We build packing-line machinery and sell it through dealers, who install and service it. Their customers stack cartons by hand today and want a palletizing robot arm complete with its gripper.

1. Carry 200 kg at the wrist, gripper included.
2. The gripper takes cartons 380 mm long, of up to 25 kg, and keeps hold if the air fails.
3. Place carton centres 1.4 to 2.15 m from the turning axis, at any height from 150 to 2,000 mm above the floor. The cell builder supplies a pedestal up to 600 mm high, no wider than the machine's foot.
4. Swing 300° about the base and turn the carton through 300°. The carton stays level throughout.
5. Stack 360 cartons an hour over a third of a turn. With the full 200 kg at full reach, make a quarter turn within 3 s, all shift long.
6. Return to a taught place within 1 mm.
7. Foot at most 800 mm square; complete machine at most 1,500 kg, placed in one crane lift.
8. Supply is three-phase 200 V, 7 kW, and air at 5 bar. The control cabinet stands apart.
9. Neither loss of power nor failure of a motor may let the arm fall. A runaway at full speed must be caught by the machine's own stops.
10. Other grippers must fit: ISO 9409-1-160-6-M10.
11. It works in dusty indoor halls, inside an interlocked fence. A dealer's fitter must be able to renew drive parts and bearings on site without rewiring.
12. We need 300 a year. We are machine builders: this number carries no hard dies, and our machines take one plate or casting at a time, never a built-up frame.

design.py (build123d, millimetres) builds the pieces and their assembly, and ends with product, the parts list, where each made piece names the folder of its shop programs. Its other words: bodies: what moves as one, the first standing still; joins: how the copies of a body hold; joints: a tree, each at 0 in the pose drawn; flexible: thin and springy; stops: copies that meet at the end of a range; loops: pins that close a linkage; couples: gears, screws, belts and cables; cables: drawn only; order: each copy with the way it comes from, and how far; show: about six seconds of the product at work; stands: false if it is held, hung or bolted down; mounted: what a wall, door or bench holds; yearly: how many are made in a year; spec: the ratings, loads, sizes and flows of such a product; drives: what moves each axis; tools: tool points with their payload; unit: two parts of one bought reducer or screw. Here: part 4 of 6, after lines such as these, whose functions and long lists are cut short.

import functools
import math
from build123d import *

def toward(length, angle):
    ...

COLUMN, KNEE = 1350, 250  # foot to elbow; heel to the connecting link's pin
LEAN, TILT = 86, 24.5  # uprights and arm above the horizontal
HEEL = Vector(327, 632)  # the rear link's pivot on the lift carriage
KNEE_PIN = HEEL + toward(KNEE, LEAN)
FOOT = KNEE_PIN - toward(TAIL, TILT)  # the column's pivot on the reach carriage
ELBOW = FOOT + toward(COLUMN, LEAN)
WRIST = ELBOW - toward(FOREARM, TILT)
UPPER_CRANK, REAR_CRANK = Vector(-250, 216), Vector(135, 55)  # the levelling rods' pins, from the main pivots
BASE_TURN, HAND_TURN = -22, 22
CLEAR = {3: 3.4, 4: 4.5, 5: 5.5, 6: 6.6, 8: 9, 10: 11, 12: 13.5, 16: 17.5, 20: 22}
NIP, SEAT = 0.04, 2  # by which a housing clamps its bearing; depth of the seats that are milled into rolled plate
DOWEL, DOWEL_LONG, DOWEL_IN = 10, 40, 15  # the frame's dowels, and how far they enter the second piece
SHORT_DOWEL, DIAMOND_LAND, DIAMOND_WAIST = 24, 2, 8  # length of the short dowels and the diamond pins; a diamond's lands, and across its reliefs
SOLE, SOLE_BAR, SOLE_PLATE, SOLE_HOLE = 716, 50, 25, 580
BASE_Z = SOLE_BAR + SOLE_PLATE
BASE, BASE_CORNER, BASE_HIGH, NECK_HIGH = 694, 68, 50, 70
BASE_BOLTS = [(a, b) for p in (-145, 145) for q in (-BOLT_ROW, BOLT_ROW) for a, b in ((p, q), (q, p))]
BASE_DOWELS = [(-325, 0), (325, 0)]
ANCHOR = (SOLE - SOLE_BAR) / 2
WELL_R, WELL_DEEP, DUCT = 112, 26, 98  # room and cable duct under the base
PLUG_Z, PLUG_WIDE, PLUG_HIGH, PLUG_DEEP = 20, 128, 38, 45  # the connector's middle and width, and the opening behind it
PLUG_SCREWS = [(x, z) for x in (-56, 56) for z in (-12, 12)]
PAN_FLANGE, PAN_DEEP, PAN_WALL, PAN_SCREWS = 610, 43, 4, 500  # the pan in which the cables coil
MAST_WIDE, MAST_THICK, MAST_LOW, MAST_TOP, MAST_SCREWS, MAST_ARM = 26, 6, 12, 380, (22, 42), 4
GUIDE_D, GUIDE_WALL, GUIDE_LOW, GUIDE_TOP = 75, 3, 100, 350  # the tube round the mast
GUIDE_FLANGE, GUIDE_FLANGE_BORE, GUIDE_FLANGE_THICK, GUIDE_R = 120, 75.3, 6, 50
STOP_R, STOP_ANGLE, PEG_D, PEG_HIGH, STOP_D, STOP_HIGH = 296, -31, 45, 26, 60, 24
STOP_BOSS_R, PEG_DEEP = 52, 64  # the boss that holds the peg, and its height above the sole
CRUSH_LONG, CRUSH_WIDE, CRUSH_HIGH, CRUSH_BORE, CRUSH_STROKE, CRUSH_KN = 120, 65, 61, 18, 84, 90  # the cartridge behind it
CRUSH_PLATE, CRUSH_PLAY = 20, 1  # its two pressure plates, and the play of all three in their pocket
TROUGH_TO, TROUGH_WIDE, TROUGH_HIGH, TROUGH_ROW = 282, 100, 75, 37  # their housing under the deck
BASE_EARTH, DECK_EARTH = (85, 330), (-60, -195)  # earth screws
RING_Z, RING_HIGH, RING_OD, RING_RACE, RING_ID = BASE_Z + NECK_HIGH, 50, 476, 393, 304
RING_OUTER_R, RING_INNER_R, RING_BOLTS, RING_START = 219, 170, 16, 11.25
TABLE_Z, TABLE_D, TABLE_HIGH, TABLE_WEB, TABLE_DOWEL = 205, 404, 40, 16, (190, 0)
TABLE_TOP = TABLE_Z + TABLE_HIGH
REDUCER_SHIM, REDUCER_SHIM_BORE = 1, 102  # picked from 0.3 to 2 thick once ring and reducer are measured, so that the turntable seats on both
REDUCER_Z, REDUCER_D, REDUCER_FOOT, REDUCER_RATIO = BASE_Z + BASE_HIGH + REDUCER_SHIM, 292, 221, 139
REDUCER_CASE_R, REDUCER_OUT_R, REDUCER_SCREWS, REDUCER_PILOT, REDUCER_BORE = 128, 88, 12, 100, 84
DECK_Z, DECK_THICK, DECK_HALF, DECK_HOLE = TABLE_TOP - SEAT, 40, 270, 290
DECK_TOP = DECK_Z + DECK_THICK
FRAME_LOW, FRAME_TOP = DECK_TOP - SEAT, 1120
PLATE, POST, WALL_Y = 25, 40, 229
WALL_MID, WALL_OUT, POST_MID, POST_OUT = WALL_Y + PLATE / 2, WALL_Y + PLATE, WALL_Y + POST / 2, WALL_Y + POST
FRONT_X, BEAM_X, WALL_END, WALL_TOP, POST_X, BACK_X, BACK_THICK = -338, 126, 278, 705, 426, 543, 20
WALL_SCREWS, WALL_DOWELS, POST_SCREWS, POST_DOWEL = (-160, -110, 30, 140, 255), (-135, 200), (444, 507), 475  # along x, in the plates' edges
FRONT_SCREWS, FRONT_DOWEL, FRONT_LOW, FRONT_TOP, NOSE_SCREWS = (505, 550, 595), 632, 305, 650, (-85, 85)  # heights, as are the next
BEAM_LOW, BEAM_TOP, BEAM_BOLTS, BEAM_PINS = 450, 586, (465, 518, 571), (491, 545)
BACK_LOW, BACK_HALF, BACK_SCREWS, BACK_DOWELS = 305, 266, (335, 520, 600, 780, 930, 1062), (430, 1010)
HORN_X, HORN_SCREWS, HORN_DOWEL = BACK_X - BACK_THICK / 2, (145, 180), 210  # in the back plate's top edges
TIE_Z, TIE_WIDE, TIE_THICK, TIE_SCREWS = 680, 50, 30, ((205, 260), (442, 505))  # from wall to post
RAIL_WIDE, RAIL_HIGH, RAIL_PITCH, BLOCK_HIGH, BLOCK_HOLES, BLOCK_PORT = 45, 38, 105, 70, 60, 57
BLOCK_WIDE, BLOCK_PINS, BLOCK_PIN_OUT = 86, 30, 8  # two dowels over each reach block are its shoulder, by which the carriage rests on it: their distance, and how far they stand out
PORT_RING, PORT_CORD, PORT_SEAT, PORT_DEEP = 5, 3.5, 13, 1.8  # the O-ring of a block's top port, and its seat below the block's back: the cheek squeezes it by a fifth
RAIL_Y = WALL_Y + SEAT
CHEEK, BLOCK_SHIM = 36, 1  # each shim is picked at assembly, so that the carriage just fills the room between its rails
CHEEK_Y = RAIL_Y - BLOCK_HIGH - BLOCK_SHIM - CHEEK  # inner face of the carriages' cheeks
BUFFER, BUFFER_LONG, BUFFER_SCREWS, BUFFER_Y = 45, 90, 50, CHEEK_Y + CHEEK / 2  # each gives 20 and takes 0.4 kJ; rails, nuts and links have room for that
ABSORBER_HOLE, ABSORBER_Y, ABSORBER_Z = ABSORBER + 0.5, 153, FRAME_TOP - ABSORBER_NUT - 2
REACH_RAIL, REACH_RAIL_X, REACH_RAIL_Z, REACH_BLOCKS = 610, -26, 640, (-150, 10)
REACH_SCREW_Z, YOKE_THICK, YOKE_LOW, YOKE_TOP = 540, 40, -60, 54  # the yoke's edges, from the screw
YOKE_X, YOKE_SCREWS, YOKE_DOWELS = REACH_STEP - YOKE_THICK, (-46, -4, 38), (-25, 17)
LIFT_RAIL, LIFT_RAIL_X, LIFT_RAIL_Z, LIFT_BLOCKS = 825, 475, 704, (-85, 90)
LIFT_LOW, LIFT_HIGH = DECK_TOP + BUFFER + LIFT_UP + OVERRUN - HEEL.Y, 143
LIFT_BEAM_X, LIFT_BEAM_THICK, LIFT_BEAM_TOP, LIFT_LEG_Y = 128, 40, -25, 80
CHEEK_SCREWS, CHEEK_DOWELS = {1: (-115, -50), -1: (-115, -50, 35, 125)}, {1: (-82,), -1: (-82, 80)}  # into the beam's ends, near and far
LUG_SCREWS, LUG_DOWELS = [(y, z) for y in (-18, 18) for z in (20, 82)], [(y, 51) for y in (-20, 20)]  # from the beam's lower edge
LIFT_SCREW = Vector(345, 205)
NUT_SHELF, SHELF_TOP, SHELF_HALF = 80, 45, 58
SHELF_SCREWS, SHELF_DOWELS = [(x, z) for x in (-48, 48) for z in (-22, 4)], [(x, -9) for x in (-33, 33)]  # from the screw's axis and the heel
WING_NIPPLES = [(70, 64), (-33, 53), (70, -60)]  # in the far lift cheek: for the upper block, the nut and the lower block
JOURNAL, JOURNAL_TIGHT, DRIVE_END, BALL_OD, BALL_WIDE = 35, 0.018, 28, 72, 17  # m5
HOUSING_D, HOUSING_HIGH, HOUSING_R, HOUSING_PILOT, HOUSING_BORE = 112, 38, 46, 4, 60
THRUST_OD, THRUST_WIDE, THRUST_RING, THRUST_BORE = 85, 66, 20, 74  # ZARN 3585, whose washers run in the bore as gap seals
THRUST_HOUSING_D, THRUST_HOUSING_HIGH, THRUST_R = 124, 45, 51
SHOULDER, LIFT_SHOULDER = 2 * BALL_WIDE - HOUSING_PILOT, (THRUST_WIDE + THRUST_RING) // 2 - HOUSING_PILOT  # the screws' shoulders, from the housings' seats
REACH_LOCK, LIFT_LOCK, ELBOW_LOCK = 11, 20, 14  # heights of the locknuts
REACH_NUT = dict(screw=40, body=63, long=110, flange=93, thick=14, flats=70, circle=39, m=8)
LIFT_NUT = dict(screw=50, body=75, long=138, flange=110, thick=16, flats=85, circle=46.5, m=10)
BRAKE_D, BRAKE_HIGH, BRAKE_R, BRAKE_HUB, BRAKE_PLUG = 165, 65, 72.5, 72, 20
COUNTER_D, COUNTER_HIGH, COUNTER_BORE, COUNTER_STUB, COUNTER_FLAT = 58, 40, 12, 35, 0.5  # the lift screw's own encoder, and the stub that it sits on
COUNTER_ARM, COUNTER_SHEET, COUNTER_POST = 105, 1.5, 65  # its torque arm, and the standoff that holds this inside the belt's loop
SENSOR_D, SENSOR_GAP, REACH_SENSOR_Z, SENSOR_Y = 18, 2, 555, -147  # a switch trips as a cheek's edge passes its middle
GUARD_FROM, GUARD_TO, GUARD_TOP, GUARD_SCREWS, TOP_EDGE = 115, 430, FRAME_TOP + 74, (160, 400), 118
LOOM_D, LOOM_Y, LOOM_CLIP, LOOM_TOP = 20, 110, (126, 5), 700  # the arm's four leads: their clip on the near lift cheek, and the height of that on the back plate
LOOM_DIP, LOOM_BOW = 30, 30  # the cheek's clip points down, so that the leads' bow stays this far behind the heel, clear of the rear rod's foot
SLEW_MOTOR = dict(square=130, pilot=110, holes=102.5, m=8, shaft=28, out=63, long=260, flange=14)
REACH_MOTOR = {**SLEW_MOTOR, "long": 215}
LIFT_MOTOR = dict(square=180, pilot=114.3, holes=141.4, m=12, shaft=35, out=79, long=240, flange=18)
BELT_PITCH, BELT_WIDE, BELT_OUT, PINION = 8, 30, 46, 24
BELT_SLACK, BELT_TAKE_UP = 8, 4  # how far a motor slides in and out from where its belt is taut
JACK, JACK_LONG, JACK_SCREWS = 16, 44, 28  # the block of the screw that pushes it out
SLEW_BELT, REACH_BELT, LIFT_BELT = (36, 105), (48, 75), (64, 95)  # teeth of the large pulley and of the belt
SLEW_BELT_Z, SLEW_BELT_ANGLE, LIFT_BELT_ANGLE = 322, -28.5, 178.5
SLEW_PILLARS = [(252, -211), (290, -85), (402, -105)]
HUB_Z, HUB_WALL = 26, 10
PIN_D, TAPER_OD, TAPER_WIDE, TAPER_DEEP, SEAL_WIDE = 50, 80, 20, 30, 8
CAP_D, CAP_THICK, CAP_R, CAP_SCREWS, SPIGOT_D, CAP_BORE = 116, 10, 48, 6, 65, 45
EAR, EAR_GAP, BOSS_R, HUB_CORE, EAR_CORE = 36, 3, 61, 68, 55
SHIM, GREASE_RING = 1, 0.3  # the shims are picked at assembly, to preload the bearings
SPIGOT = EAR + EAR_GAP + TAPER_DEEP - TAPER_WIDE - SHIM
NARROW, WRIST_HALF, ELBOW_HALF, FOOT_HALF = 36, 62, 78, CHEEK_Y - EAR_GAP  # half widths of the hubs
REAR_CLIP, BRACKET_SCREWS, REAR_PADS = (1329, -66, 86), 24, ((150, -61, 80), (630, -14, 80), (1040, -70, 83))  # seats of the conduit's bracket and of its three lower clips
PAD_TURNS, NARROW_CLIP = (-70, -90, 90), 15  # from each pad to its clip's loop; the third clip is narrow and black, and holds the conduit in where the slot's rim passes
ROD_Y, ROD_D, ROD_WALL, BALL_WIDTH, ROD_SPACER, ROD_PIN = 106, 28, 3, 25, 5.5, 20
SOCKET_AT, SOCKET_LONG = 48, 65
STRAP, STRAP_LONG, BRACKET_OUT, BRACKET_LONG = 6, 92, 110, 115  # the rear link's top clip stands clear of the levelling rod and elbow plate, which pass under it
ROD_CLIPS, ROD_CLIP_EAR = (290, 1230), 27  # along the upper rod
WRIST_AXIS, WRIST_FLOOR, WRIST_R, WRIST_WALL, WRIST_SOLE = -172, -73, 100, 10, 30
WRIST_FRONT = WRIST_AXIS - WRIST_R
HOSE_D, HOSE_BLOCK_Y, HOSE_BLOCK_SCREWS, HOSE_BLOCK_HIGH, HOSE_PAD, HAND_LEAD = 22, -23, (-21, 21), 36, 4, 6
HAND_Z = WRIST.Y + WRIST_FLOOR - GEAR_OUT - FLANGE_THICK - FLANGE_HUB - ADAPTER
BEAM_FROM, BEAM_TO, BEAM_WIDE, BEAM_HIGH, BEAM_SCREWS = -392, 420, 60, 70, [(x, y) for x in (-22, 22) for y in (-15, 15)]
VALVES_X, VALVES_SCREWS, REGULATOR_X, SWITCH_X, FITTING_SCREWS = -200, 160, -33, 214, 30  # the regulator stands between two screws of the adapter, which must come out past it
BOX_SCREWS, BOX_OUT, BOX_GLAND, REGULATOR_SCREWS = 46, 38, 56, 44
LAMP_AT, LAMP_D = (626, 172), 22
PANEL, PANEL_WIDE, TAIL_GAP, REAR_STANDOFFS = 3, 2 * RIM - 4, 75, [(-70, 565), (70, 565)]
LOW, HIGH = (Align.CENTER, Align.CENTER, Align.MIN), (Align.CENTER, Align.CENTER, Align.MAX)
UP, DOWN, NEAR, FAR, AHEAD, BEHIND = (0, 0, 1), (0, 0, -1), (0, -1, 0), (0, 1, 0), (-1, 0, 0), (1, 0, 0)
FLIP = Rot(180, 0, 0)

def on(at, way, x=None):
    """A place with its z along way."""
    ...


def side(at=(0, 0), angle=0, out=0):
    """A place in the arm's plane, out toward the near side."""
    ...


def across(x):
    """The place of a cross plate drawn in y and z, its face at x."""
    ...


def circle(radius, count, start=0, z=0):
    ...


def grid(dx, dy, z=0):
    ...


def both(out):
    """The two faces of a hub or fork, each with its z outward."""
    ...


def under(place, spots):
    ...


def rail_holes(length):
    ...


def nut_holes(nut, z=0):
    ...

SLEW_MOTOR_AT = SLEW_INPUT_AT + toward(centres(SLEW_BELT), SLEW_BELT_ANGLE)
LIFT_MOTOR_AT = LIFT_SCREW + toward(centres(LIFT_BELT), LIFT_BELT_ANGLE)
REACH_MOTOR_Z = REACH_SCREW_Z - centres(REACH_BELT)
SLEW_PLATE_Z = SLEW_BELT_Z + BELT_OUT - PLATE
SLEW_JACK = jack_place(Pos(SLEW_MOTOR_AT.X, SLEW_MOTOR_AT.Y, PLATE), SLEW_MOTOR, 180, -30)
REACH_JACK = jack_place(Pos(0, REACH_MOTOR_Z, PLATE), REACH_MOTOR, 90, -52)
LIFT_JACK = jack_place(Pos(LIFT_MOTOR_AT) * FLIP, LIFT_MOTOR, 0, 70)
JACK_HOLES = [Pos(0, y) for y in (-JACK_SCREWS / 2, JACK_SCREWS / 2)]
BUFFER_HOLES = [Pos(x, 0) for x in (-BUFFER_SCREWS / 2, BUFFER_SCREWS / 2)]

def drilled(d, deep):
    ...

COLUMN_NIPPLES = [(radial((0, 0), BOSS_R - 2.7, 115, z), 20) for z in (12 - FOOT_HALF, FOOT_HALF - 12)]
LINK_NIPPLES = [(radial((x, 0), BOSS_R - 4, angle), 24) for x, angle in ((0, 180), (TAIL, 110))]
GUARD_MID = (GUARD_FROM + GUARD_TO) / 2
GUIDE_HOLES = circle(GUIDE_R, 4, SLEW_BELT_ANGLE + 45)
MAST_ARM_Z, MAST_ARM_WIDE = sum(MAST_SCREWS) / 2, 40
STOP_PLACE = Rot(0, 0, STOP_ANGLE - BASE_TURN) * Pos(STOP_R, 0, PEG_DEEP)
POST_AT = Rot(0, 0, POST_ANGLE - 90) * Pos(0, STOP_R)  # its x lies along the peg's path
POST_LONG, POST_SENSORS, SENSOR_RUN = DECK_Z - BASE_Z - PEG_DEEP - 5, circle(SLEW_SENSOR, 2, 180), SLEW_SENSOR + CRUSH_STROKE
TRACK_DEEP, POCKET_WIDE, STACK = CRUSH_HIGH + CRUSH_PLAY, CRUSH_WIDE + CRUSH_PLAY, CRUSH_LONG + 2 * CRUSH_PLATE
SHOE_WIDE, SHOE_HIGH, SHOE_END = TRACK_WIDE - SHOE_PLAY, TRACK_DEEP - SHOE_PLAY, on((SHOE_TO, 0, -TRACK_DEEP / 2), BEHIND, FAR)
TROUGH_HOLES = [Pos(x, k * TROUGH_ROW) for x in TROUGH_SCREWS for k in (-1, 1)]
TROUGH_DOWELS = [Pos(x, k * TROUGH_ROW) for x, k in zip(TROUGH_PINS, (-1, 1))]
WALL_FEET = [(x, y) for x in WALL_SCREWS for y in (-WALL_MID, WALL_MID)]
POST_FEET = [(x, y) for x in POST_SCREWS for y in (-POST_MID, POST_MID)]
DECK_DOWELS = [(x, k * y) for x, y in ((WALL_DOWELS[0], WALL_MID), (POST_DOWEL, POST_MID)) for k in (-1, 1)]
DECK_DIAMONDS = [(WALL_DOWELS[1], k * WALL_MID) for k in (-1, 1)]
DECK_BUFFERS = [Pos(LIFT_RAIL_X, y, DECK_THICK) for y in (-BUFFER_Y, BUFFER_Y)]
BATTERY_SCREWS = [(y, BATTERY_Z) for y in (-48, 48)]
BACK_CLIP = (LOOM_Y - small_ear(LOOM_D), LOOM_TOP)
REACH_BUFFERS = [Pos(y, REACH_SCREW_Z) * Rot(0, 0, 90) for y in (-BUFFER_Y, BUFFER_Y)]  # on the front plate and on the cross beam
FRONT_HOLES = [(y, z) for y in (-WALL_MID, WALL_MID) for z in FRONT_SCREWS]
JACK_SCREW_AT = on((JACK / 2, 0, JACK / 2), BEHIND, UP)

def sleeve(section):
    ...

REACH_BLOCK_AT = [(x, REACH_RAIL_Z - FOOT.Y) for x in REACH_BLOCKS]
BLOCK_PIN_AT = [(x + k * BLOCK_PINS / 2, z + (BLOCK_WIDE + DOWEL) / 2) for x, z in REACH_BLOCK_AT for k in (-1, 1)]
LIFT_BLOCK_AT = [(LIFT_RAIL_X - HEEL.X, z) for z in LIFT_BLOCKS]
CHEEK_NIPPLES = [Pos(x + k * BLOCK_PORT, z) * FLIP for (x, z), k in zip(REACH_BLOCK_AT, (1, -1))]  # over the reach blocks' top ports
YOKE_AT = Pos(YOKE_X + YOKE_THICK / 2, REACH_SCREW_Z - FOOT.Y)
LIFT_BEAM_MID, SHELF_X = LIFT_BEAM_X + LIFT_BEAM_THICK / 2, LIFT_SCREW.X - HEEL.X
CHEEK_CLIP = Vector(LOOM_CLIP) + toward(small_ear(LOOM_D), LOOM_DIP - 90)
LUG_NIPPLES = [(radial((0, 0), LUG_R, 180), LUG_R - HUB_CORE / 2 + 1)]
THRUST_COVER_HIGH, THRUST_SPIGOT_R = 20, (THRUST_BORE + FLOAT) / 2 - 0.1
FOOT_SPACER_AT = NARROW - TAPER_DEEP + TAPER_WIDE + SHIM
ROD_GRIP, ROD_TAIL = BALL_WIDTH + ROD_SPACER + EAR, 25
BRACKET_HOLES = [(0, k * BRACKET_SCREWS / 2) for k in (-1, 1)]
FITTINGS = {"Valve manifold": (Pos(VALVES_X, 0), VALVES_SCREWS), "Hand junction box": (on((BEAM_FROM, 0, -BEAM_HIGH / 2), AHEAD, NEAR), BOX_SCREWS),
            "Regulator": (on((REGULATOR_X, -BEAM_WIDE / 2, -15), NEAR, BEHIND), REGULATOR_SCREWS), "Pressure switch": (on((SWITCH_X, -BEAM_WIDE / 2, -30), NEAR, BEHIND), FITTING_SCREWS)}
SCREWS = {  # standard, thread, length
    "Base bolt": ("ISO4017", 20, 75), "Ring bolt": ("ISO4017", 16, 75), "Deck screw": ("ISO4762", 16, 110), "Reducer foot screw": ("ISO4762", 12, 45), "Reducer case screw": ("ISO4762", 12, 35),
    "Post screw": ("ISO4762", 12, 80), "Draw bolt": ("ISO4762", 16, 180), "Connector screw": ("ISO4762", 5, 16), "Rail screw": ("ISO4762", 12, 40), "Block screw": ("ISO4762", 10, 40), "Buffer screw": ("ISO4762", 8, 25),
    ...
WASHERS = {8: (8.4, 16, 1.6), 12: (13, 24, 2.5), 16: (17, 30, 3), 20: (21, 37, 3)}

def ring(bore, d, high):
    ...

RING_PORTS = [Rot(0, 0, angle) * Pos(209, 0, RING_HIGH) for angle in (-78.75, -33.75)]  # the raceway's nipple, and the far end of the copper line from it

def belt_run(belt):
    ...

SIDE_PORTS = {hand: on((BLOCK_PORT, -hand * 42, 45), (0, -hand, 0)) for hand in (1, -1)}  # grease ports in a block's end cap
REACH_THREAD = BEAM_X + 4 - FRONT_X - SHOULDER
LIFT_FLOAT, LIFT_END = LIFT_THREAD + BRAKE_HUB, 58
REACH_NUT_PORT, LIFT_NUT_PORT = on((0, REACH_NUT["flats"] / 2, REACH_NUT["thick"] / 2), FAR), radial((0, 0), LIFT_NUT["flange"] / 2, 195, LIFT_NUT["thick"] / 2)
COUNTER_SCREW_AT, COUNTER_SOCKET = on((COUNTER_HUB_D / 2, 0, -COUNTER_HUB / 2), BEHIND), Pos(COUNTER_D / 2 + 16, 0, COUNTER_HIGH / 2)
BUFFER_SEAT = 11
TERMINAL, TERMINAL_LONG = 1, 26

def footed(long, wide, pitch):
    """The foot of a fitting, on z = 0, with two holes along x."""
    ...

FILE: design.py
def make_junction_box():
    """On the beam's end; y points up."""
    with BuildPart() as part:
        footed(BEAM_WIDE, 64, BOX_SCREWS)
        Box(34, 64, BOX_OUT + 24, align=LOW)
        with Locations(on((0, 0, BOX_OUT), FAR)):
            Cylinder(15, BOX_GLAND, align=LOW)
    return part.part


def make_regulator():
    """On the beam's flank; y points up."""
    with BuildPart() as part:
        footed(REGULATOR_SCREWS + 12, 20, REGULATOR_SCREWS)
        with Locations((0, -20)):
            Box(16, 36, 70, align=LOW)
        with Locations((0, -31, 88)):
            Box(42, 40, 40)
            with Locations(Rot(-90, 0, 0)):
                Cylinder(14, 62, align=LOW)
            with Locations(Pos(0, -6, 0) * Rot(0, 90, 0)):
                Cylinder(20, 44, align=LOW)
    return part.part


def make_pressure_switch():
    with BuildPart() as part:
        footed(44, 46, FITTING_SCREWS)
        Box(18, 46, 44, align=LOW)
    return part.part


def make_base_connector():
    """The cabinet's cable and the air line plug in here; on z = 0."""
    with BuildPart() as part:
        Box(PLUG_WIDE, 2 * PLUG_Z, 6, align=LOW)
        Box(DUCT, 36, 34, align=LOW)
        with Locations((0, 0, 34)):
            drilled(24, 16)
        with Locations(*[(*at, 6) for at in PLUG_SCREWS]):
            drilled(CLEAR[5], 6)
    return part.part


def make_lamp():
    return sleeve([(0, -24), (LAMP_D / 2, -24), (LAMP_D / 2, 0), (17, 0), (17, 6), (13, 9), (13, 20), (22, 22), (25, 34, 10), (25, 66, 22), (0, 66)])


def make_battery_box():
    with BuildPart() as box:
        Box(110, 44, 3, align=LOW)
        Box(82, 44, 26, align=LOW)
        with Locations(*[(y, 0, 3) for y, _ in BATTERY_SCREWS]):
            drilled(CLEAR[4], 3)
    return box.part


def dowel(long):
    return sleeve([(0, 0), (DOWEL / 2 - 1, 0), (DOWEL / 2, 1), (DOWEL / 2, long - 1), (DOWEL / 2 - 1, long), (0, long)])


def make_circlip():
    with BuildPart() as part:
        add(ring(JOURNAL - 2, 41, 1.5))
        with Locations((19, 0, 0)):
            Box(10, 4, 4, mode=Mode.SUBTRACT)
    return part.part


# Fitting: every copy's place, the body that carries it, its joins, and the order of work

PLACES, BODIES, JOINS = {}, {"base": []}, []
WHERE = {}


def fit(name, body, *places):
    """Places copies of a piece, and gives their names."""
    first = len(PLACES.setdefault(name, []))
    PLACES[name] += places
    names = [f"{name}-{first + k + 1}" for k in range(len(places))]
    BODIES.setdefault(body, []).extend(names)
    WHERE.update(zip(names, places))
    return names


def way_of(place):
    return [round(v, 5) + 0.0 for v in place.z_axis.direction]


def put(names, way=None, travel=0):
    return [{"put": names, "from": list(way), "travel": travel} if way else {"put": names}]


def slid(names, travel, sign=1, before=()):
    """Steps that bring copies in, each along its own axis; before: the moves that lead on from there to the outside."""
    ways = {}
    for name in names:
        ways.setdefault(tuple(sign * v for v in way_of(WHERE[name])), []).append(name)
    if before:
        return [{"put": some, "path": [[travel * v for v in way], *map(list, before)]} for way, some in ways.items()]
    return [step for way, some in ways.items() for step in put(some, way, travel)]


def screwed(name, body, places, washer=False, before=(), more=0):
    m, steps = SCREWS[name][1], []
    if washer:
        steps = slid(fit(f"Washer M{m}", body, *places), 10)
        places = [at * Pos(0, 0, WASHERS[m][2]) for at in places]
    return steps + slid(fit(name, body, *places), SCREWS[name][2] + 2 + more, 1, before)


def nutted(m, body, places, before=()):
    """Washers and nylon-insert nuts."""
    steps = slid(fit(f"Washer M{m}", body, *places), 1.5 * m + 2, 1, before)
    return steps + slid(fit(f"Lock nut M{m}", body, *[at * Pos(0, 0, WASHERS[m][2]) for at in places]), 1.5 * m, 1, before)


def group(name, steps, way, travel=0):
    move = {"path": way} if isinstance(way, list) else {"from": list(way), "travel": travel}
    return [{"group": name, "steps": steps}, {"put": ["@" + name], **move}]


def join(kind, first, *others):
    JOINS.extend([first[0], other, kind] for names in others for other in names)


def doweled(body, host, joints, travel=DOWEL_LONG + 2, diamonds=()):
    """Dowels that are tight in host and cross a joint; each place lies on the joint, its z toward host. The diamond pins are relieved along their x."""
    pins = fit("Frame dowel", body, *[at * Pos(0, 0, -DOWEL_IN) for at in joints]) + fit("Diamond pin", body, *diamonds)
    join("press", host, pins)
    return slid(pins, abs(travel), 1 if travel > 0 else -1)


def located(body, host, joints, travel=DOWEL_LONG + 2):
    """A round dowel at the first place; a second place takes a diamond pin, relieved toward the first, so that their distance may scatter."""
    return doweled(body, host, joints[:1], travel, [on(at.position, way_of(at), joints[0].position - at.position) for at in joints[1:]])


def greased(body, places):
    return slid(fit("Grease nipple", body, *places), 8)


def flank(hand, at, out):
    """A place on the near (1) or far (-1) side, out from the middle plane and looking outward."""
    return on((tuple(at)[0], -hand * out, tuple(at)[1]), (0, -hand, 0), BEHIND)


def buffered(places):
    return slid(fit("Buffer", "body", *places), 10) + screwed("Buffer screw", "body", [place * Pos(0, 0, BUFFER_SEAT) * at for place in places for at in BUFFER_HOLES], more=BUFFER - BUFFER_SEAT)


def absorbing(y):
    """A shock absorber between two ring nuts, by which it is set to its striker."""
    place = Pos(LIFT_RAIL_X, y, ABSORBER_Z)
    steps = put(fit("Shock absorber body", "body", place) + fit("Shock absorber plunger", "body", place), UP, 80)
    return steps + slid(fit("Shock absorber nut", "body", Pos(LIFT_RAIL_X, y, FRAME_TOP) * FLIP, Pos(LIFT_RAIL_X, y, FRAME_TOP + PLATE)), 65)


def clipped(name, body, place, screw_name):
    return slid(fit(name, body, place), 20) + screwed(screw_name, body, [place * Pos(0, 0, 2.4)])


BASE_AT = Rot(0, 0, BASE_TURN) * Pos(0, 0, BASE_Z)
SLEW_BELT_AT = on((SLEW_MOTOR_AT.X, SLEW_MOTOR_AT.Y, SLEW_BELT_Z), DOWN, -SLEW_MOTOR_AT)
REACH_BELT_AT = on((FRONT_X - BELT_OUT, 0, REACH_MOTOR_Z), AHEAD, UP)
LIFT_BELT_AT = on((LIFT_MOTOR_AT.X, LIFT_MOTOR_AT.Y, FRAME_TOP + BELT_OUT), UP, LIFT_SCREW - LIFT_MOTOR_AT)


def pulley_places(belt_at, belt):
    """Both pulleys, turned so that their grooves meet the belt's teeth."""
    _, r2, c, a, run = belt_run(belt)
    return belt_at * Rot(0, 0, 90 - a + 180 / PINION), belt_at * Pos(c, 0) * Rot(0, 0, 90 - a - math.degrees((BELT_PITCH / 2 - run) / r2))


def keyed_pulley(name, body, place, bore):
    return slid(fit(name, body, place), 70, -1 if "pinion" in name else 1) + screwed("Set screw", body, [place * on((-bore / 2 - HUB_WALL, 0, HUB_Z), AHEAD)])


def motor(name, body, face, shaft, rotor_body):
    return fit(f"{name} stator", body, face) + fit(f"{name} rotor", rotor_body, shaft) + fit(f"{name} brake", body, face) + fit(f"{name} encoder", body, face)


def belt_motor(axis, size, belt_at, belt, plugs, pinion):
    """A motor with its pulley, and the bolts that hold it in its slots."""
    small = pulley_places(belt_at, belt)[0]
    face = on((belt_at * Pos(0, 0, -BELT_OUT)).position, way_of(belt_at), plugs)
    steps = put(motor(f"{axis} motor", "body", face, small * Pos(0, 0, -BELT_OUT), f"{axis.lower()} rotor")) + keyed_pulley(pinion, f"{axis.lower()} rotor", small * FLIP, size["shaft"])
    holes = under(face, grid(size["holes"], size["holes"]))
    holding = screwed("Motor screw" if size["m"] == 8 else "Lift motor screw", "body", [at * Pos(0, 0, -size["flange"]) * FLIP for at in holes])
    holding += nutted(size["m"], "body", [on((at * Pos(0, 0, PLATE)).position, way_of(belt_at), belt_at.x_axis.direction) for at in holes])
    return group(f"{axis.lower()} motor", steps, tuple(-v for v in way_of(belt_at)), size["out"] + 6) + holding


def jacked(place):
    """The block beside a motor, with the screw that pushes the motor out until its belt is taut."""
    steps = put(fit("Jack block", "body", place)) + slid(fit("Jack nut", "body", place * JACK_SCREW_AT * Rot(0, 0, 90)), 10)
    steps += screwed("Jack screw", "body", [place * JACK_SCREW_AT * Pos(0, 0, SCREWS["Jack screw"][2] - JACK - BELT_SLACK) * Rot(0, 0, 90)])
    return group(f"jack {len(PLACES['Jack block'])}", steps, tuple(way_of(place)), 20) + screwed("Jack block screw", "body", under(place * Pos(0, 0, JACK), JACK_HOLES))


def wound(name, place):  # with the motor slid in, an endless belt is laid round the large pulley and pushed onto the pinion's open end; then the motor is jacked out and its nuts are tightened
    return [{"put": fit(name, "body", place), "in_place": "wound"}]


def ball_bearing(name, place, shaft):
    inner = fit(f"{name} inner ring", shaft, place)
    join("press", inner, [f"{shaft.capitalize()}-1"])
    return fit(f"{name} outer ring", "body", place) + inner


EARTHS = {"base": BASE_AT * Pos(*BASE_EARTH, BASE_HIGH) * Rot(0, 0, 180), "body": Pos(*DECK_EARTH, DECK_TOP)}


def earthed(body):
    return slid(fit("Earth terminal", body, EARTHS[body]), 10) + screwed("Earth screw", body, [EARTHS[body] * Pos(0, 0, TERMINAL)])


def fit_base():
    """The robot is built on an open stand, which leaves the sole's middle free from below."""
    turn = Rot(0, 0, BASE_TURN)
    bars = fit("Sole bar", "base", *[turn * Rot(0, 0, 90 * k) * Pos(SOLE / 2, ANCHOR) for k in range(4)])
    plate = fit("Sole plate", "base", turn * Pos(0, 0, SOLE_BAR))
    join("weld", plate, bars)
    steps = put(bars[:1]) + [s for bar in bars[1:] for s in put([bar], UP, 60)] + put(plate, UP, 40) + located("base", plate, [BASE_AT * Pos(*at) * FLIP for at in BASE_DOWELS], -30)
    large = pulley_places(SLEW_BELT_AT, SLEW_BELT)[1] * FLIP
    reducer = fit("Slew reducer output", "base", BASE_AT * Pos(0, 0, BASE_HIGH + REDUCER_SHIM)) + fit("Slew reducer case", "body", Pos(0, 0, REDUCER_Z)) + fit("Slew reducer input", "slew input", large)
    casting, peg, bush = fit("Base", "base", BASE_AT), fit("Stop peg", "base", BASE_AT * STOP_PLACE), fit("Slew stop", "base", BASE_AT * STOP_PLACE)
    join("press", peg, casting, bush)
    base = put(casting) + slid(peg, PEG_DEEP + 10) + slid(bush, 45) + slid(fit("Reducer shim", "base", BASE_AT * Pos(0, 0, BASE_HIGH)), 40) + put(reducer, UP, 60)
    steps += group("base", base, UP, 60) + screwed("Base bolt", "base", under(BASE_AT, [(x, y, BASE_HIGH) for x, y in BASE_BOLTS]), washer=True)
    plug = BASE_AT * on((0, BASE / 2 + 2, PLUG_Z), FAR, AHEAD)
    steps += slid(fit("Base connector", "base", plug), 30) + screwed("Connector screw", "base", under(plug, [(*at, 6) for at in PLUG_SCREWS])) + earthed("base")
    outer = turn * Pos(0, 0, RING_Z) * Rot(0, 0, RING_START)
    steps += put(fit("Slewing bearing outer ring", "base", outer) + fit("Slewing bearing inner ring", "body", Pos(0, 0, RING_Z)), UP, 240)
    steps += screwed("Ring bolt", "base", under(outer, circle(RING_OUTER_R, RING_BOLTS, 0, RING_HIGH)), washer=True) + greased("base", [outer * RING_PORTS[0]])
    table = fit("Turntable", "body", Pos(0, 0, TABLE_Z))
    steps += slid(table, 180) + doweled("body", table, [], -30, [Pos(*TABLE_DOWEL, TABLE_TOP) * FLIP])  # the pilot centres the deck, the diamond pin clocks it
    return steps + screwed("Reducer case screw", "body", circle(REDUCER_CASE_R, REDUCER_SCREWS, 15, TABLE_TOP))


def rail_place(hand, x, z, along):
    return on((x, -hand * RAIL_Y, z), FAR if hand > 0 else NEAR, along)


def railed(name, long, places, before=()):
    return slid(fit(name, "body", *places), 60) + screwed("Rail screw", "body", [place * Pos(s, 0, RAIL_HIGH - 17) for place in places for s in rail_holes(long)], before=before, more=20)


POST_PLACE = Pos(0, 0, DECK_Z) * POST_AT
SLEW_SENSORS_AT = under(Pos(0, 0, BASE_Z + PEG_DEEP + PEG_HIGH + SENSOR_GAP) * POST_AT, POST_SENSORS)  # each trips over the peg, 3 degrees before the post meets it


def fit_slew_stop():
    """The draw bolt is only nipped up, with thread locker. Post and cartridge are laid in the housing, which is then screwed under the deck."""
    end, floor = POST_PLACE * SHOE_END, POST_PLACE * Pos(0, 0, -TRACK_DEEP)
    gear = put(fit("Stop post", "body", POST_PLACE))
    for name, out in (("Pressure plate", 0), ("Crush cartridge", CRUSH_PLATE), ("Pressure plate", CRUSH_PLATE + CRUSH_LONG)):
        gear += slid(fit(name, "body", end * Pos(0, 0, out)), 20)
    gear += screwed("Draw bolt", "body", [end * Pos(0, 0, STACK)])
    housing = fit("Stop housing", "body", POST_PLACE)
    steps = put(housing) + located("body", housing, [POST_PLACE * at * FLIP for at in TROUGH_DOWELS], -30) + group("stop post", gear, UP, POST_LONG + 20)
    steps = group("slew stop", steps, DOWN, 20) + screwed("Post screw", "body", [POST_PLACE * Pos(0, 0, 13 - TROUGH_HIGH) * at * FLIP for at in TROUGH_HOLES], more=13)
    return steps + slid(fit("Slew limit switch", "body", *SLEW_SENSORS_AT), 120) + slid(fit("Switch nut", "body", *[floor * at * FLIP for at in POST_SENSORS]), 60)

def fit_frame():
    deck, back_at = fit("Deck", "body", Pos(0, 0, DECK_Z)), across(BACK_X - BACK_THICK)
    steps = put(deck) + doweled("body", deck, [Pos(*at, FRAME_LOW) * FLIP for at in DECK_DOWELS], -30, [Pos(*at, FRAME_LOW) * FLIP for at in DECK_DIAMONDS])
    for hand, name in ((1, "Near"), (-1, "Far")):
        post = put(fit(f"{name} post", "body", side(out=hand * WALL_Y))) + railed("Lift rail", LIFT_RAIL, [rail_place(hand, LIFT_RAIL_X, LIFT_RAIL_Z, UP)])
        steps += put(fit(f"{name} wall", "body", side(out=hand * WALL_Y)), UP, 30) + group(f"{name.lower()} post", post, UP, 30)
    steps += screwed("Frame screw", "body", [Pos(*at, DECK_Z + 13) * FLIP for at in WALL_FEET], more=13) + screwed("Post foot screw", "body", [Pos(*at, DECK_Z + 17) * FLIP for at in POST_FEET], more=17)
    back = fit("Back plate", "body", back_at)
    steps += group("back plate", put(back) + clipped(f"Cable clip {LOOM_D}", "body", BACK_CLIP_AT, "Cable clip screw"), BEHIND, 60)
    for y in (-POST_MID, POST_MID):
        steps += located("body", back, under(back_at, [(y, z, SEAT) for z in BACK_DOWELS]))
    steps += screwed("Tie screw", "body", under(back_at, [(y, z, BACK_THICK) for y in (-POST_MID, POST_MID) for z in BACK_SCREWS]))
    steps += fit_slew_stop() + earthed("body") + buffered(under(Pos(0, 0, DECK_Z), DECK_BUFFERS))
    steps = group("frame", steps, UP, 260) + screwed("Deck screw", "body", circle(RING_INNER_R, RING_BOLTS, RING_START, DECK_TOP), more=FRAME_TOP)
    # The ring alone sets the axis: the body is swung to and fro, the reducer's output centres itself in the base, and only then is it screwed down.
    steps += screwed("Reducer foot screw", "base", [BASE_AT * at * FLIP for at in circle(REDUCER_OUT_R, REDUCER_SCREWS, 15, WELL_DEEP)]) + fit_cable_guide() + fit_slew_drive()
    steps += slid(fit("Tie bar", "body", *[flank(hand, (0, TIE_Z), WALL_OUT) for hand in (1, -1)]), 30)
    steps += screwed("Tie screw", "body", [flank(hand, (x, TIE_Z), out) for hand in (1, -1) for xs, out in zip(TIE_SCREWS, (POST_OUT, WALL_OUT + TIE_THICK)) for x in xs], more=POST - PLATE)

    beam, arm_at, pan_at = fit("Cross beam", "body", across(BEAM_X)), Pos(0, 0, MAST_ARM_Z), BASE_AT * Pos(0, 0, -SOLE_PLATE) * FLIP
    steps += group("cross beam", put(beam) + buffered([across(BEAM_X) * at * FLIP for at in REACH_BUFFERS]), UP, 720)
    for hand, name in ((1, "Near"), (-1, "Far")):
        steps += located("body", [f"{name} wall-1"], [flank(hand, (BEAM_X + PLATE / 2, z), RAIL_Y) for z in BEAM_PINS])
    steps += screwed("Cross beam screw", "body", [flank(hand, (BEAM_X + PLATE / 2, z), WALL_OUT) for hand in (1, -1) for z in BEAM_BOLTS])
    steps += railed("Reach rail", REACH_RAIL, [rail_place(hand, REACH_RAIL_X, REACH_RAIL_Z, BEHIND) for hand in (1, -1)], [(0, 0, FRAME_TOP)])
    steps += put(fit("Mast arm", "body", arm_at), DOWN, 60) + screwed("Pan screw", "body", [on((MAST_THICK / 2 + MAST_ARM, 0, z), BEHIND) for z in MAST_SCREWS])
    return steps + slid(fit("Cable pan", "base", pan_at), 60) + screwed("Pan screw", "base", under(pan_at, grid(PAN_SCREWS, PAN_SCREWS, PAN_WALL)))


def fit_cable_guide():
    tube, flange, mast = fit("Guide tube", "body", Pos(0, 0, GUIDE_LOW)), fit("Guide flange", "body", Pos(0, 0, TABLE_TOP)), fit("Cable mast", "body", across(-MAST_THICK / 2))
    join("weld", tube, flange, mast)
    steps = group("cable guide", put(tube) + put(flange, UP, GUIDE_TOP - TABLE_TOP + 10) + put(mast, UP, GUIDE_TOP), UP, FRAME_TOP + 20)
    return steps + screwed("Strap screw", "body", under(Pos(0, 0, TABLE_TOP + GUIDE_FLANGE_THICK), GUIDE_HOLES), more=FRAME_TOP)


def fit_slew_drive():
    plate_at = Pos(0, 0, SLEW_PLATE_Z)
    steps = keyed_pulley("Slew pulley", "slew input", pulley_places(SLEW_BELT_AT, SLEW_BELT)[1] * FLIP, DRIVE_END)
    steps += slid(fit("Motor pillar", "body", *[Pos(x, y, DECK_TOP) for x, y in SLEW_PILLARS]), FRAME_TOP) + wound("Slew belt", SLEW_BELT_AT)
    drive = put(fit("Slew motor plate", "body", plate_at)) + belt_motor("Slew", SLEW_MOTOR, SLEW_BELT_AT, SLEW_BELT, AHEAD, "Small pinion") + jacked(plate_at * SLEW_JACK)
    return steps + group("slew drive", drive, [[0, 0, 200], [0, 60, 0], [0, 0, FRAME_TOP]]) + screwed("Pillar screw", "body", under(plate_at, [(*at, PLATE) for at in SLEW_PILLARS]), more=FRAME_TOP)


def block_places(hand, pivot, blocks, along):
    return [rail_place(hand, pivot.X + x, pivot.Y + z, along) for x, z in blocks]


def runner_blocks(body, pivot, blocks, along, ports=()):
    """The finished carriage and the room between its rails are measured, and a shim is picked for each block. An O-ring joins each of the ports to its grease way."""
    places = [at for hand in (1, -1) for at in block_places(hand, pivot, blocks, along)]
    steps = slid(fit("Block shim", body, *[at * Pos(0, 0, BLOCK_HIGH) for at in places]), 10, -1)
    steps += (slid(fit("Port ring", body, *ports), 10) if ports else []) + slid(fit("Runner block", body, *places), 20, -1)
    return steps + screwed("Block screw", body, [block * at for block in places for at in grid(BLOCK_HOLES, BLOCK_HOLES, BLOCK_HIGH + BLOCK_SHIM + CHEEK - 11)], before=[(0, 0, 450)], more=12)


def fixed_end(seat_at, shaft):
    """Two angular-contact bearings, back to back in their housing. Pair and pocket are measured, and the shim is picked so that the housing nips the outer rings."""
    steps = put(fit("Bearing housing", "body", seat_at)) + slid(fit("Bearing shim", "body", seat_at * Pos(0, 0, SHOULDER)), 40, -1)
    return steps + [step for z in (BALL_WIDE, 0) for step in slid(ball_bearing("Screw bearing", seat_at * Pos(0, 0, z - HOUSING_PILOT), shaft), 40, -1)]


def thrust_end(seat_at):
    """The lift screw stands in a combined needle and thrust roller bearing, which its housing holds down on the deck."""
    place = seat_at * Pos(0, 0, LIFT_SHOULDER - THRUST_WIDE)
    outer, inner = fit("Thrust bearing outer ring", "body", place), fit("Thrust bearing inner ring", "lift screw", place)
    join("press", inner, ["Lift screw-1"])
    steps = slid(outer + inner, 40) + slid(fit("Thrust housing", "body", seat_at), 50)
    return steps + screwed("Thrust screw", "body", under(seat_at, circle(THRUST_R, 6, 0, THRUST_HOUSING_HIGH - 9)), before=[(0, 300, 0)], more=40)


def screw_ends(screw_at, shaft, fixed, floating):
    """The locknut's step, and the steps of the floating bearing and its circlip."""
    locked = slid(fit(f"{shaft.capitalize()} locknut", shaft, screw_at * Pos(0, 0, -fixed)), 80, -1)
    rings, circlip = ball_bearing("Floating bearing", screw_at * Pos(0, 0, floating), shaft), fit("Circlip", shaft, screw_at * Pos(0, 0, floating + BALL_WIDE))
    join("snap", circlip, [f"{shaft.capitalize()}-1"])
    return locked, slid(rings, 80) + slid(circlip, 65)


# Each ball screw is set to its rails. With nut and bearing housing only nipped up, the carriage is run to the floating bearing and the nut is tightened;
# then it is run to the other end and the housing is tightened. The screw must turn evenly by hand all along.


def fit_reach():
    body, large = "reach carriage", pulley_places(REACH_BELT_AT, REACH_BELT)[1]
    screw_at, yoke_at, plate_at = large * FLIP * Pos(0, 0, BELT_OUT + SHOULDER), across(FOOT.X + YOKE_X) * Pos(0, REACH_SCREW_Z), across(FRONT_X - PLATE)
    yoke, nut_at, seat_at = fit("Reach yoke", body, yoke_at), yoke_at * Pos(0, 0, YOKE_THICK), plate_at * Pos(0, REACH_SCREW_Z, PLATE)
    carriage = put(yoke)
    for hand, name in ((1, "Near"), (-1, "Far")):
        ends = [[flank(hand, FOOT + YOKE_AT.position + Vector(0, z), out) for z in heights] for heights, out in ((YOKE_DOWELS, CHEEK_Y), (YOKE_SCREWS, CHEEK_Y + CHEEK - 13))]
        cheek = fit(f"{name} reach cheek", body, side(FOOT, 0, hand * CHEEK_Y))
        pins = fit("Frame dowel", body, *[flank(hand, FOOT + Vector(*at), CHEEK_Y + CHEEK + BLOCK_PIN_OUT - DOWEL_LONG) for at in BLOCK_PIN_AT])
        join("press", cheek, pins)
        cheek = put(cheek) + slid(pins, DOWEL_LONG) + greased(body, [flank(hand, FOOT + at.position, CHEEK_Y) * FLIP for at in CHEEK_NIPPLES])
        carriage += group(f"{name.lower()} reach cheek", cheek, (0, -hand, 0), 20) + located(body, [f"{name} reach cheek-1"], ends[0], 55) + screwed("Frame screw", body, ends[1], more=13)
    ports = [flank(hand, FOOT + at.position, CHEEK_Y + CHEEK + (BLOCK_SHIM + PORT_DEEP) / 2) for hand in (1, -1) for at in CHEEK_NIPPLES]
    carriage += runner_blocks(body, FOOT, REACH_BLOCK_AT, BEHIND, ports)  # each is pushed up against its two dowels while it is screwed down
    carriage += put(fit("Reach screw", "reach screw", screw_at) + fit("Reach nut", body, nut_at), BEHIND, 640) + screwed("Reach nut screw", body, under(nut_at, nut_holes(REACH_NUT, REACH_NUT["thick"])))
    locked, floating = screw_ends(screw_at, "reach screw", 2 * BALL_WIDE + REACH_LOCK, REACH_THREAD)
    carriage += greased(body, [nut_at * REACH_NUT_PORT]) + group("reach bearings", fixed_end(seat_at, "reach screw"), AHEAD, 130) + locked  # the locknut is tightened while it stands free
    plate = fit("Front plate", "body", plate_at)
    front = put(plate) + buffered(under(plate_at * Pos(0, 0, PLATE), REACH_BUFFERS)) + belt_motor("Reach", REACH_MOTOR, REACH_BELT_AT, REACH_BELT, NEAR, "Small pinion") + jacked(plate_at * REACH_JACK)
    steps = group(body, carriage, AHEAD, 620) + floating + group("front plate", front, AHEAD, 260) + located("body", plate, [on((FRONT_X, y, FRONT_DOWEL), AHEAD) for y in (-WALL_MID, WALL_MID)])
    steps += screwed("Plate screw", "body", [plate_at * Pos(*at, 11) * FLIP for at in FRONT_HOLES], more=11) + screwed("Housing screw", "body", [seat_at * at * FLIP for at in circle(HOUSING_R, 6, 0, 9 - PLATE)], more=9)
    return steps + keyed_pulley("Reach pulley", "reach screw", large, DRIVE_END) + wound("Reach belt", REACH_BELT_AT)


def taper_bearing(place, link, body, pin_body):
    cup = fit("Pivot bearing cup", body, place)
    join("press", cup, link)
    return slid(cup + fit("Pivot bearing cone", pin_body, place), 40)


def sealed(name, link, body, place, travel):
    seal = fit(name, body, place)
    join("press", seal, link)
    return slid(seal, abs(travel), 1 if travel > 0 else -1)


def hub(link, body, pin_body, pivot, half):
    """Two bearings and two seals in a link's hub."""
    return [step for face in under(side(pivot), both(half))
            for step in taper_bearing(face * Pos(0, 0, -TAPER_DEEP), link, body, pin_body) + sealed("Pivot seal", link, body, face * Pos(0, 0, -1 - SEAL_WIDE), 20)]


def nippled(body, place, nipples):
    return greased(body, [place * at for at, _ in nipples])


def cap_screws(body, face, before=()):
    return screwed("Cap screw", body, under(face, circle(CAP_R, CAP_SCREWS, 30, CAP_THICK - 6.2)), before=before, more=20 * bool(before))


def pinned(name, body, pivot, angle, half, near_cap="Pivot cap"):
    """The pin slides through its cones by hand, and the caps over its ends; they come off as easily for other shims."""
    steps = put(fit(name, body, side(pivot)), NEAR, 2 * half + 80)
    for kind, face in zip((near_cap, "Pivot cap"), under(side(pivot, angle), both(half + EAR_GAP + EAR))):
        steps += slid(fit("Shim", body, face * Pos(0, 0, -SPIGOT - SHIM)), SPIGOT + 5) + slid(fit(kind, body, face), SPIGOT + 3) + cap_screws(body, face)
    return steps


def rod_place(at, angle):
    way = toward(1, angle)
    return on((at.X, -ROD_Y, at.Y), (way.X, 0, way.Y), (-way.Y, 0, way.X))


def levelling_rod(body, start, angle, long, hosts, clips=()):
    """The rod with its eyes, built aside."""
    place = rod_place(start, angle)
    tube = fit(f"{body.capitalize()} tube", body, place * Pos(0, 0, SOCKET_AT + SOCKET_LONG))
    ends = (place, place * Pos(0, 0, long) * FLIP)
    sockets = fit("Rod socket", body, *[end * Pos(0, 0, SOCKET_AT) for end in ends])
    join("weld", tube, sockets)
    steps = put(tube) + slid(sockets, 25, -1) + [step for clip in clips for step in put([clip], tuple(-v for v in way_of(place)), long)]
    for end, host in zip(ends, hosts):
        eye = fit("Rod end", body, end * FLIP) + fit("Rod end ball", host, end * FLIP)
        out = tuple(-v for v in way_of(end))
        steps += slid(fit("Jam nut", body, end * Pos(0, 0, SOCKET_AT - 10)), 15, -1) + put(eye, out, 50)
    return steps


def rod_pin(body, at, inward):
    """The pin's steps, the spacer's name, and the steps of washer and nut."""
    place = side(at, 0, ROD_Y + BALL_WIDTH / 2) if inward else side(at, 0, ROD_Y - BALL_WIDTH / 2) * FLIP
    pin, spacer = fit("Rod pin", body, place), fit("Rod spacer", body, place * Pos(0, 0, -BALL_WIDTH - ROD_SPACER))
    tail = place * Pos(0, 0, -ROD_GRIP) * FLIP
    return slid(pin, 90), spacer, nutted(16, body, [tail], [(0, 0, 80)] * inward)


BRACKET_AT = side(HEEL, LEAN) * Pos(REAR_CLIP) * Rot(0, 0, 90)
REAR_CLIP_AT = BRACKET_AT * Pos(BRACKET_LONG, 0, BRACKET_OUT + STRAP)
*PAD_CLIPS_AT, NARROW_CLIP_AT = [side(HEEL, LEAN) * Pos(pad) * Rot(0, 0, turn) for pad, turn in zip(REAR_PADS, PAD_TURNS)]
CHEEK_CLIP_AT = flank(1, HEEL + CHEEK_CLIP, CHEEK_Y) * FLIP * Rot(0, 0, -90 - LOOM_DIP)
BACK_CLIP_AT = across(BACK_X - BACK_THICK) * Pos(*BACK_CLIP) * FLIP


def fit_bracket():
    body = "rear link"
    steps = put(fit("Conduit bracket", body, BRACKET_AT * Rot(90, 0, 0)), NEAR, 20) + screwed("Bracket screw", body, under(BRACKET_AT, [(*at, STRAP) for at in BRACKET_HOLES]))
    return steps + clipped("Conduit clip", body, REAR_CLIP_AT, "Strap screw") + slid(fit("Lock nut M6", body, REAR_CLIP_AT * Pos(0, 0, -STRAP) * FLIP), 10)


SHELF_AT = Pos(LIFT_SCREW.X, LIFT_SCREW.Y, HEEL.Y + SHELF_TOP)


def on_wing(spots, ahead=0, deep=0):
    """Places on the far lift cheek, deep under its inner face and looking inward."""
    return [flank(-1, HEEL + Vector(ahead + x, z), CHEEK_Y + deep) * FLIP for x, z in spots]


def fit_lift_carriage():
    body, beam_at = "lift carriage", across(HEEL.X + LIFT_BEAM_X) * Pos(0, HEEL.Y)
    first, second = under(beam_at, [(y, LIFT_LOW + z) for y, z in LUG_DOWELS])
    beam, dowels = fit("Lift beam", body, beam_at), fit("Dowel", body, first * Pos(0, 0, -SHORT_DOWEL / 2)) + fit("Diamond pin", body, second)
    join("press", beam, dowels)
    lift = put(beam) + put(dowels, AHEAD, 30)
    shelf = fit("Nut shelf", body, SHELF_AT)
    wing = put(fit("Far lift cheek", body, side(HEEL, 0, -CHEEK_Y))) + put(shelf, FAR, 20) + located(body, ["Far lift cheek-1"], on_wing(SHELF_DOWELS, SHELF_X, CHEEK), 55)
    wing += screwed("Frame screw", body, on_wing(SHELF_SCREWS, SHELF_X, 13), more=13) + greased(body, on_wing(WING_NIPPLES))
    lift += put(fit("Near lift cheek", body, side(HEEL, 0, CHEEK_Y)), NEAR, 20) + group("wing", wing, FAR, 20)
    for hand, name in ((1, "Near"), (-1, "Far")):
        ends = [[flank(hand, HEEL + Vector(LIFT_BEAM_MID, z), out) for z in heights] for heights, out in ((CHEEK_DOWELS[hand], CHEEK_Y), (CHEEK_SCREWS[hand], CHEEK_Y + CHEEK - 17))]
        lift += located(body, [f"{name} lift cheek-1"], ends[0], 55) + screwed("Cheek screw", body, ends[1], more=17)
    lift += runner_blocks(body, HEEL, LIFT_BLOCK_AT, UP) + greased(body, [block * SIDE_PORTS[1] for block in block_places(1, HEEL, LIFT_BLOCK_AT, UP)])
    return lift + clipped(f"Cable clip {LOOM_D}", body, CHEEK_CLIP_AT, "Cable clip screw"), beam_at


def fit_uprights():
    along = (toward(1, LEAN).X, 0, toward(1, LEAN).Y)
    foot_pin, foot_spacer, foot_nut = rod_pin("reach carriage", FOOT + REAR_CRANK, False)
    top_pin, top_spacer, top_nut = rod_pin("elbow plate", ELBOW + REAR_CRANK, False)
    rod = levelling_rod("rear rod", FOOT + REAR_CRANK, LEAN, COLUMN, ("reach carriage", "elbow plate")) + top_pin + put(top_spacer, NEAR, 65)
    steps = put(foot_spacer, FAR, 20) + group("rear rod", rod, FAR, 60) + foot_pin + foot_nut

    body, (lift, beam_at) = "lift carriage", fit_lift_carriage()
    lug, short, column = fit("Lift lug", body, side(HEEL)), fit("Connecting link", "connecting link", side(FOOT, TILT)), fit("Column", "column", side(FOOT, LEAN))
    links = put(fit("Rear link", "rear link", side(HEEL, LEAN))) + [step for at in PAD_CLIPS_AT for step in clipped("Conduit clip", "rear link", at, "Clip screw")]
    links += clipped("Narrow conduit clip", "rear link", NARROW_CLIP_AT, "Clip screw")
    link = put(short) + hub(short, "connecting link", "rear link", KNEE_PIN, NARROW) + hub(short, "connecting link", "reach carriage", FOOT, NARROW) + nippled("connecting link", side(FOOT, TILT), LINK_NIPPLES)
    links += group("connecting link", link, AHEAD, 200) + pinned("Short pin", "rear link", KNEE_PIN, LEAN, NARROW)
    heel = put(lug) + hub(lug, body, "rear link", HEEL, NARROW) + nippled(body, side(HEEL), LUG_NIPPLES)
    links += group("lug", heel, tuple(-v for v in along), 200) + pinned("Short pin", "rear link", HEEL, LEAN, NARROW)
    links += put(column, AHEAD, 300) + slid(fit("Shim", "reach carriage", *under(side(FOOT), both(FOOT_SPACER_AT - SHIM))), 110)
    links += slid(fit("Foot spacer", "reach carriage", *under(side(FOOT), both(FOOT_SPACER_AT))), 110)
    links += [step for face in under(side(FOOT), both(FOOT_HALF - TAPER_DEEP)) for step in sealed("Foot seal", column, "column", face * FLIP, -45)]
    links += hub(column, "column", "reach carriage", FOOT, FOOT_HALF) + nippled("column", side(FOOT, LEAN), COLUMN_NIPPLES)
    lift += group("uprights", links, AHEAD, 300) + screwed("Lug screw", body, under(beam_at, [(y, LIFT_LOW + z, LIFT_BEAM_THICK - 17) for y, z in LUG_SCREWS]), more=17)
    steps += thrust_end(Pos(LIFT_SCREW.X, LIFT_SCREW.Y, FRAME_LOW))
    return steps + group(body, lift, UP, 1700) + pinned("Foot pin", "reach carriage", FOOT, 0, FOOT_HALF), top_nut


def headed(plate, way):
    """Dowels and screws a plate onto a post and the back plate's horn; way is -1 on the near side."""
    top = Pos(0, 0, FRAME_TOP + PLATE)
    steps = located("body", plate, [Pos(x, y, FRAME_TOP) for x, y in [(POST_DOWEL, way * POST_MID)] + [(HORN_X, HORN_DOWEL)] * (way > 0)])
    return steps + screwed("Post head screw", "body", under(top, [(x, way * POST_MID) for x in POST_SCREWS])) + screwed("Frame screw", "body", under(top, [(HORN_X, way * y) for y in HORN_SCREWS]))


COUNTER_AT = Pos(LIFT_SCREW.X, LIFT_SCREW.Y, FRAME_TOP + PLATE + COUNTER_POST)


def fit_screw_encoder(pulley_at):
    """It counts behind the belt. Once it is unplugged, a belt passes over it and its standoff."""
    shaft_at, post_at = pulley_at * Pos(0, 0, PLATE + COUNTER_POST - BELT_OUT), COUNTER_AT * Pos(-COUNTER_ARM, 0)
    steps = slid(fit(f"Standoff {COUNTER_POST}", "body", post_at * Pos(0, 0, -COUNTER_POST)), 70)
    steps += put(fit("Screw encoder case", "body", COUNTER_AT) + fit("Screw encoder shaft", "lift screw", shaft_at), UP, COUNTER_STUB + 5)
    steps += screwed("Encoder set screw", "lift screw", [shaft_at * COUNTER_SCREW_AT * Pos(0, 0, -COUNTER_FLAT)])
    return steps + screwed("Panel screw", "body", [post_at * Pos(0, 0, COUNTER_SHEET)])


def fit_lift_drive():
    large, top_at, cover_at = pulley_places(LIFT_BELT_AT, LIFT_BELT)[1], Pos(0, 0, FRAME_TOP), Pos(LIFT_SCREW.X, LIFT_SCREW.Y, DECK_Z) * FLIP
    screw_at, brake_at = large * Pos(0, 0, FRAME_LOW + LIFT_SHOULDER - FRAME_TOP - BELT_OUT), top_at * Pos(LIFT_SCREW)
    steps = put(fit("Lift screw", "lift screw", screw_at) + fit("Lift nut", "lift carriage", SHELF_AT), UP, 850)
    locked, floating = screw_ends(screw_at, "lift screw", THRUST_WIDE + LIFT_LOCK, LIFT_FLOAT)
    steps += locked + screwed("Lift nut screw", "lift carriage", under(SHELF_AT, nut_holes(LIFT_NUT, LIFT_NUT["thick"])))
    disc, plate, stop = fit("Lift brake disc", "lift screw", large * Pos(0, 0, -BELT_OUT)), fit("Top plate", "body", top_at), fit("Stop plate", "body", top_at)
    top = put(plate) + put(fit("Lift brake magnet", "body", brake_at) + disc, DOWN, 20) + screwed("Brake screw", "body", [brake_at * at * FLIP for at in circle(BRAKE_R, 3, 0, -BRAKE_HIGH)])
    top += absorbing(ABSORBER_Y) + belt_motor("Lift", LIFT_MOTOR, LIFT_BELT_AT, LIFT_BELT, AHEAD, "Large pinion") + jacked(top_at * LIFT_JACK)
    steps += group("top plate", top, [[0, 0, 160 + COUNTER_STUB], [0, 300, 0]]) + headed(plate, 1) + group("stop plate", put(stop) + absorbing(-ABSORBER_Y), UP, 80) + headed(stop, -1)
    steps += floating  # pressed on with a jack under the screw's foot, so that no bearing takes the force; only then is the foot covered
    steps += slid(fit("Thrust cover", "body", cover_at), 20) + cap_screws("body", cover_at, [(300, 300, 0)]) + greased("body", [cover_at * Pos(0, 0, THRUST_COVER_HIGH)])
    steps += keyed_pulley("Lift pulley", "lift screw", large, DRIVE_END) + wound("Lift belt", LIFT_BELT_AT) + fit_screw_encoder(large)
    steps += put(fit("Belt guard", "body", across(GUARD_MID)), UP, 200)
    return steps + screwed("Guard screw", "body", [on((x, TOP_EDGE - PANEL, FRAME_TOP + PLATE / 2), NEAR) for x in GUARD_SCREWS])


GEAR_AT = Pos(WRIST.X + WRIST_AXIS, 0, WRIST.Y + WRIST_FLOOR)
HAND_AT = Pos(WRIST.X + WRIST_AXIS, 0, HAND_Z) * Rot(0, 0, HAND_TURN)
BOX_AT = HAND_AT * FITTINGS["Hand junction box"][0]
HOSE_BLOCK_AT = on((WRIST.X + WRIST_FRONT - HOSE_PAD, 0, WRIST.Y + HOSE_BLOCK_Y), AHEAD, NEAR)
STRAP_AT, CROSSING_AT = [side(WRIST + UPPER_CRANK, TILT, ROD_Y + ROD_D / 2 + 2) * Pos(s, -ROD_CLIP_EAR) * Rot(0, 0, 90) for s in ROD_CLIPS]
CONDUIT_CLIPS = [REAR_CLIP_AT, CROSSING_AT, STRAP_AT * Pos(STRAP_LONG, 0, STRAP) * Rot(0, 0, -TILT)]
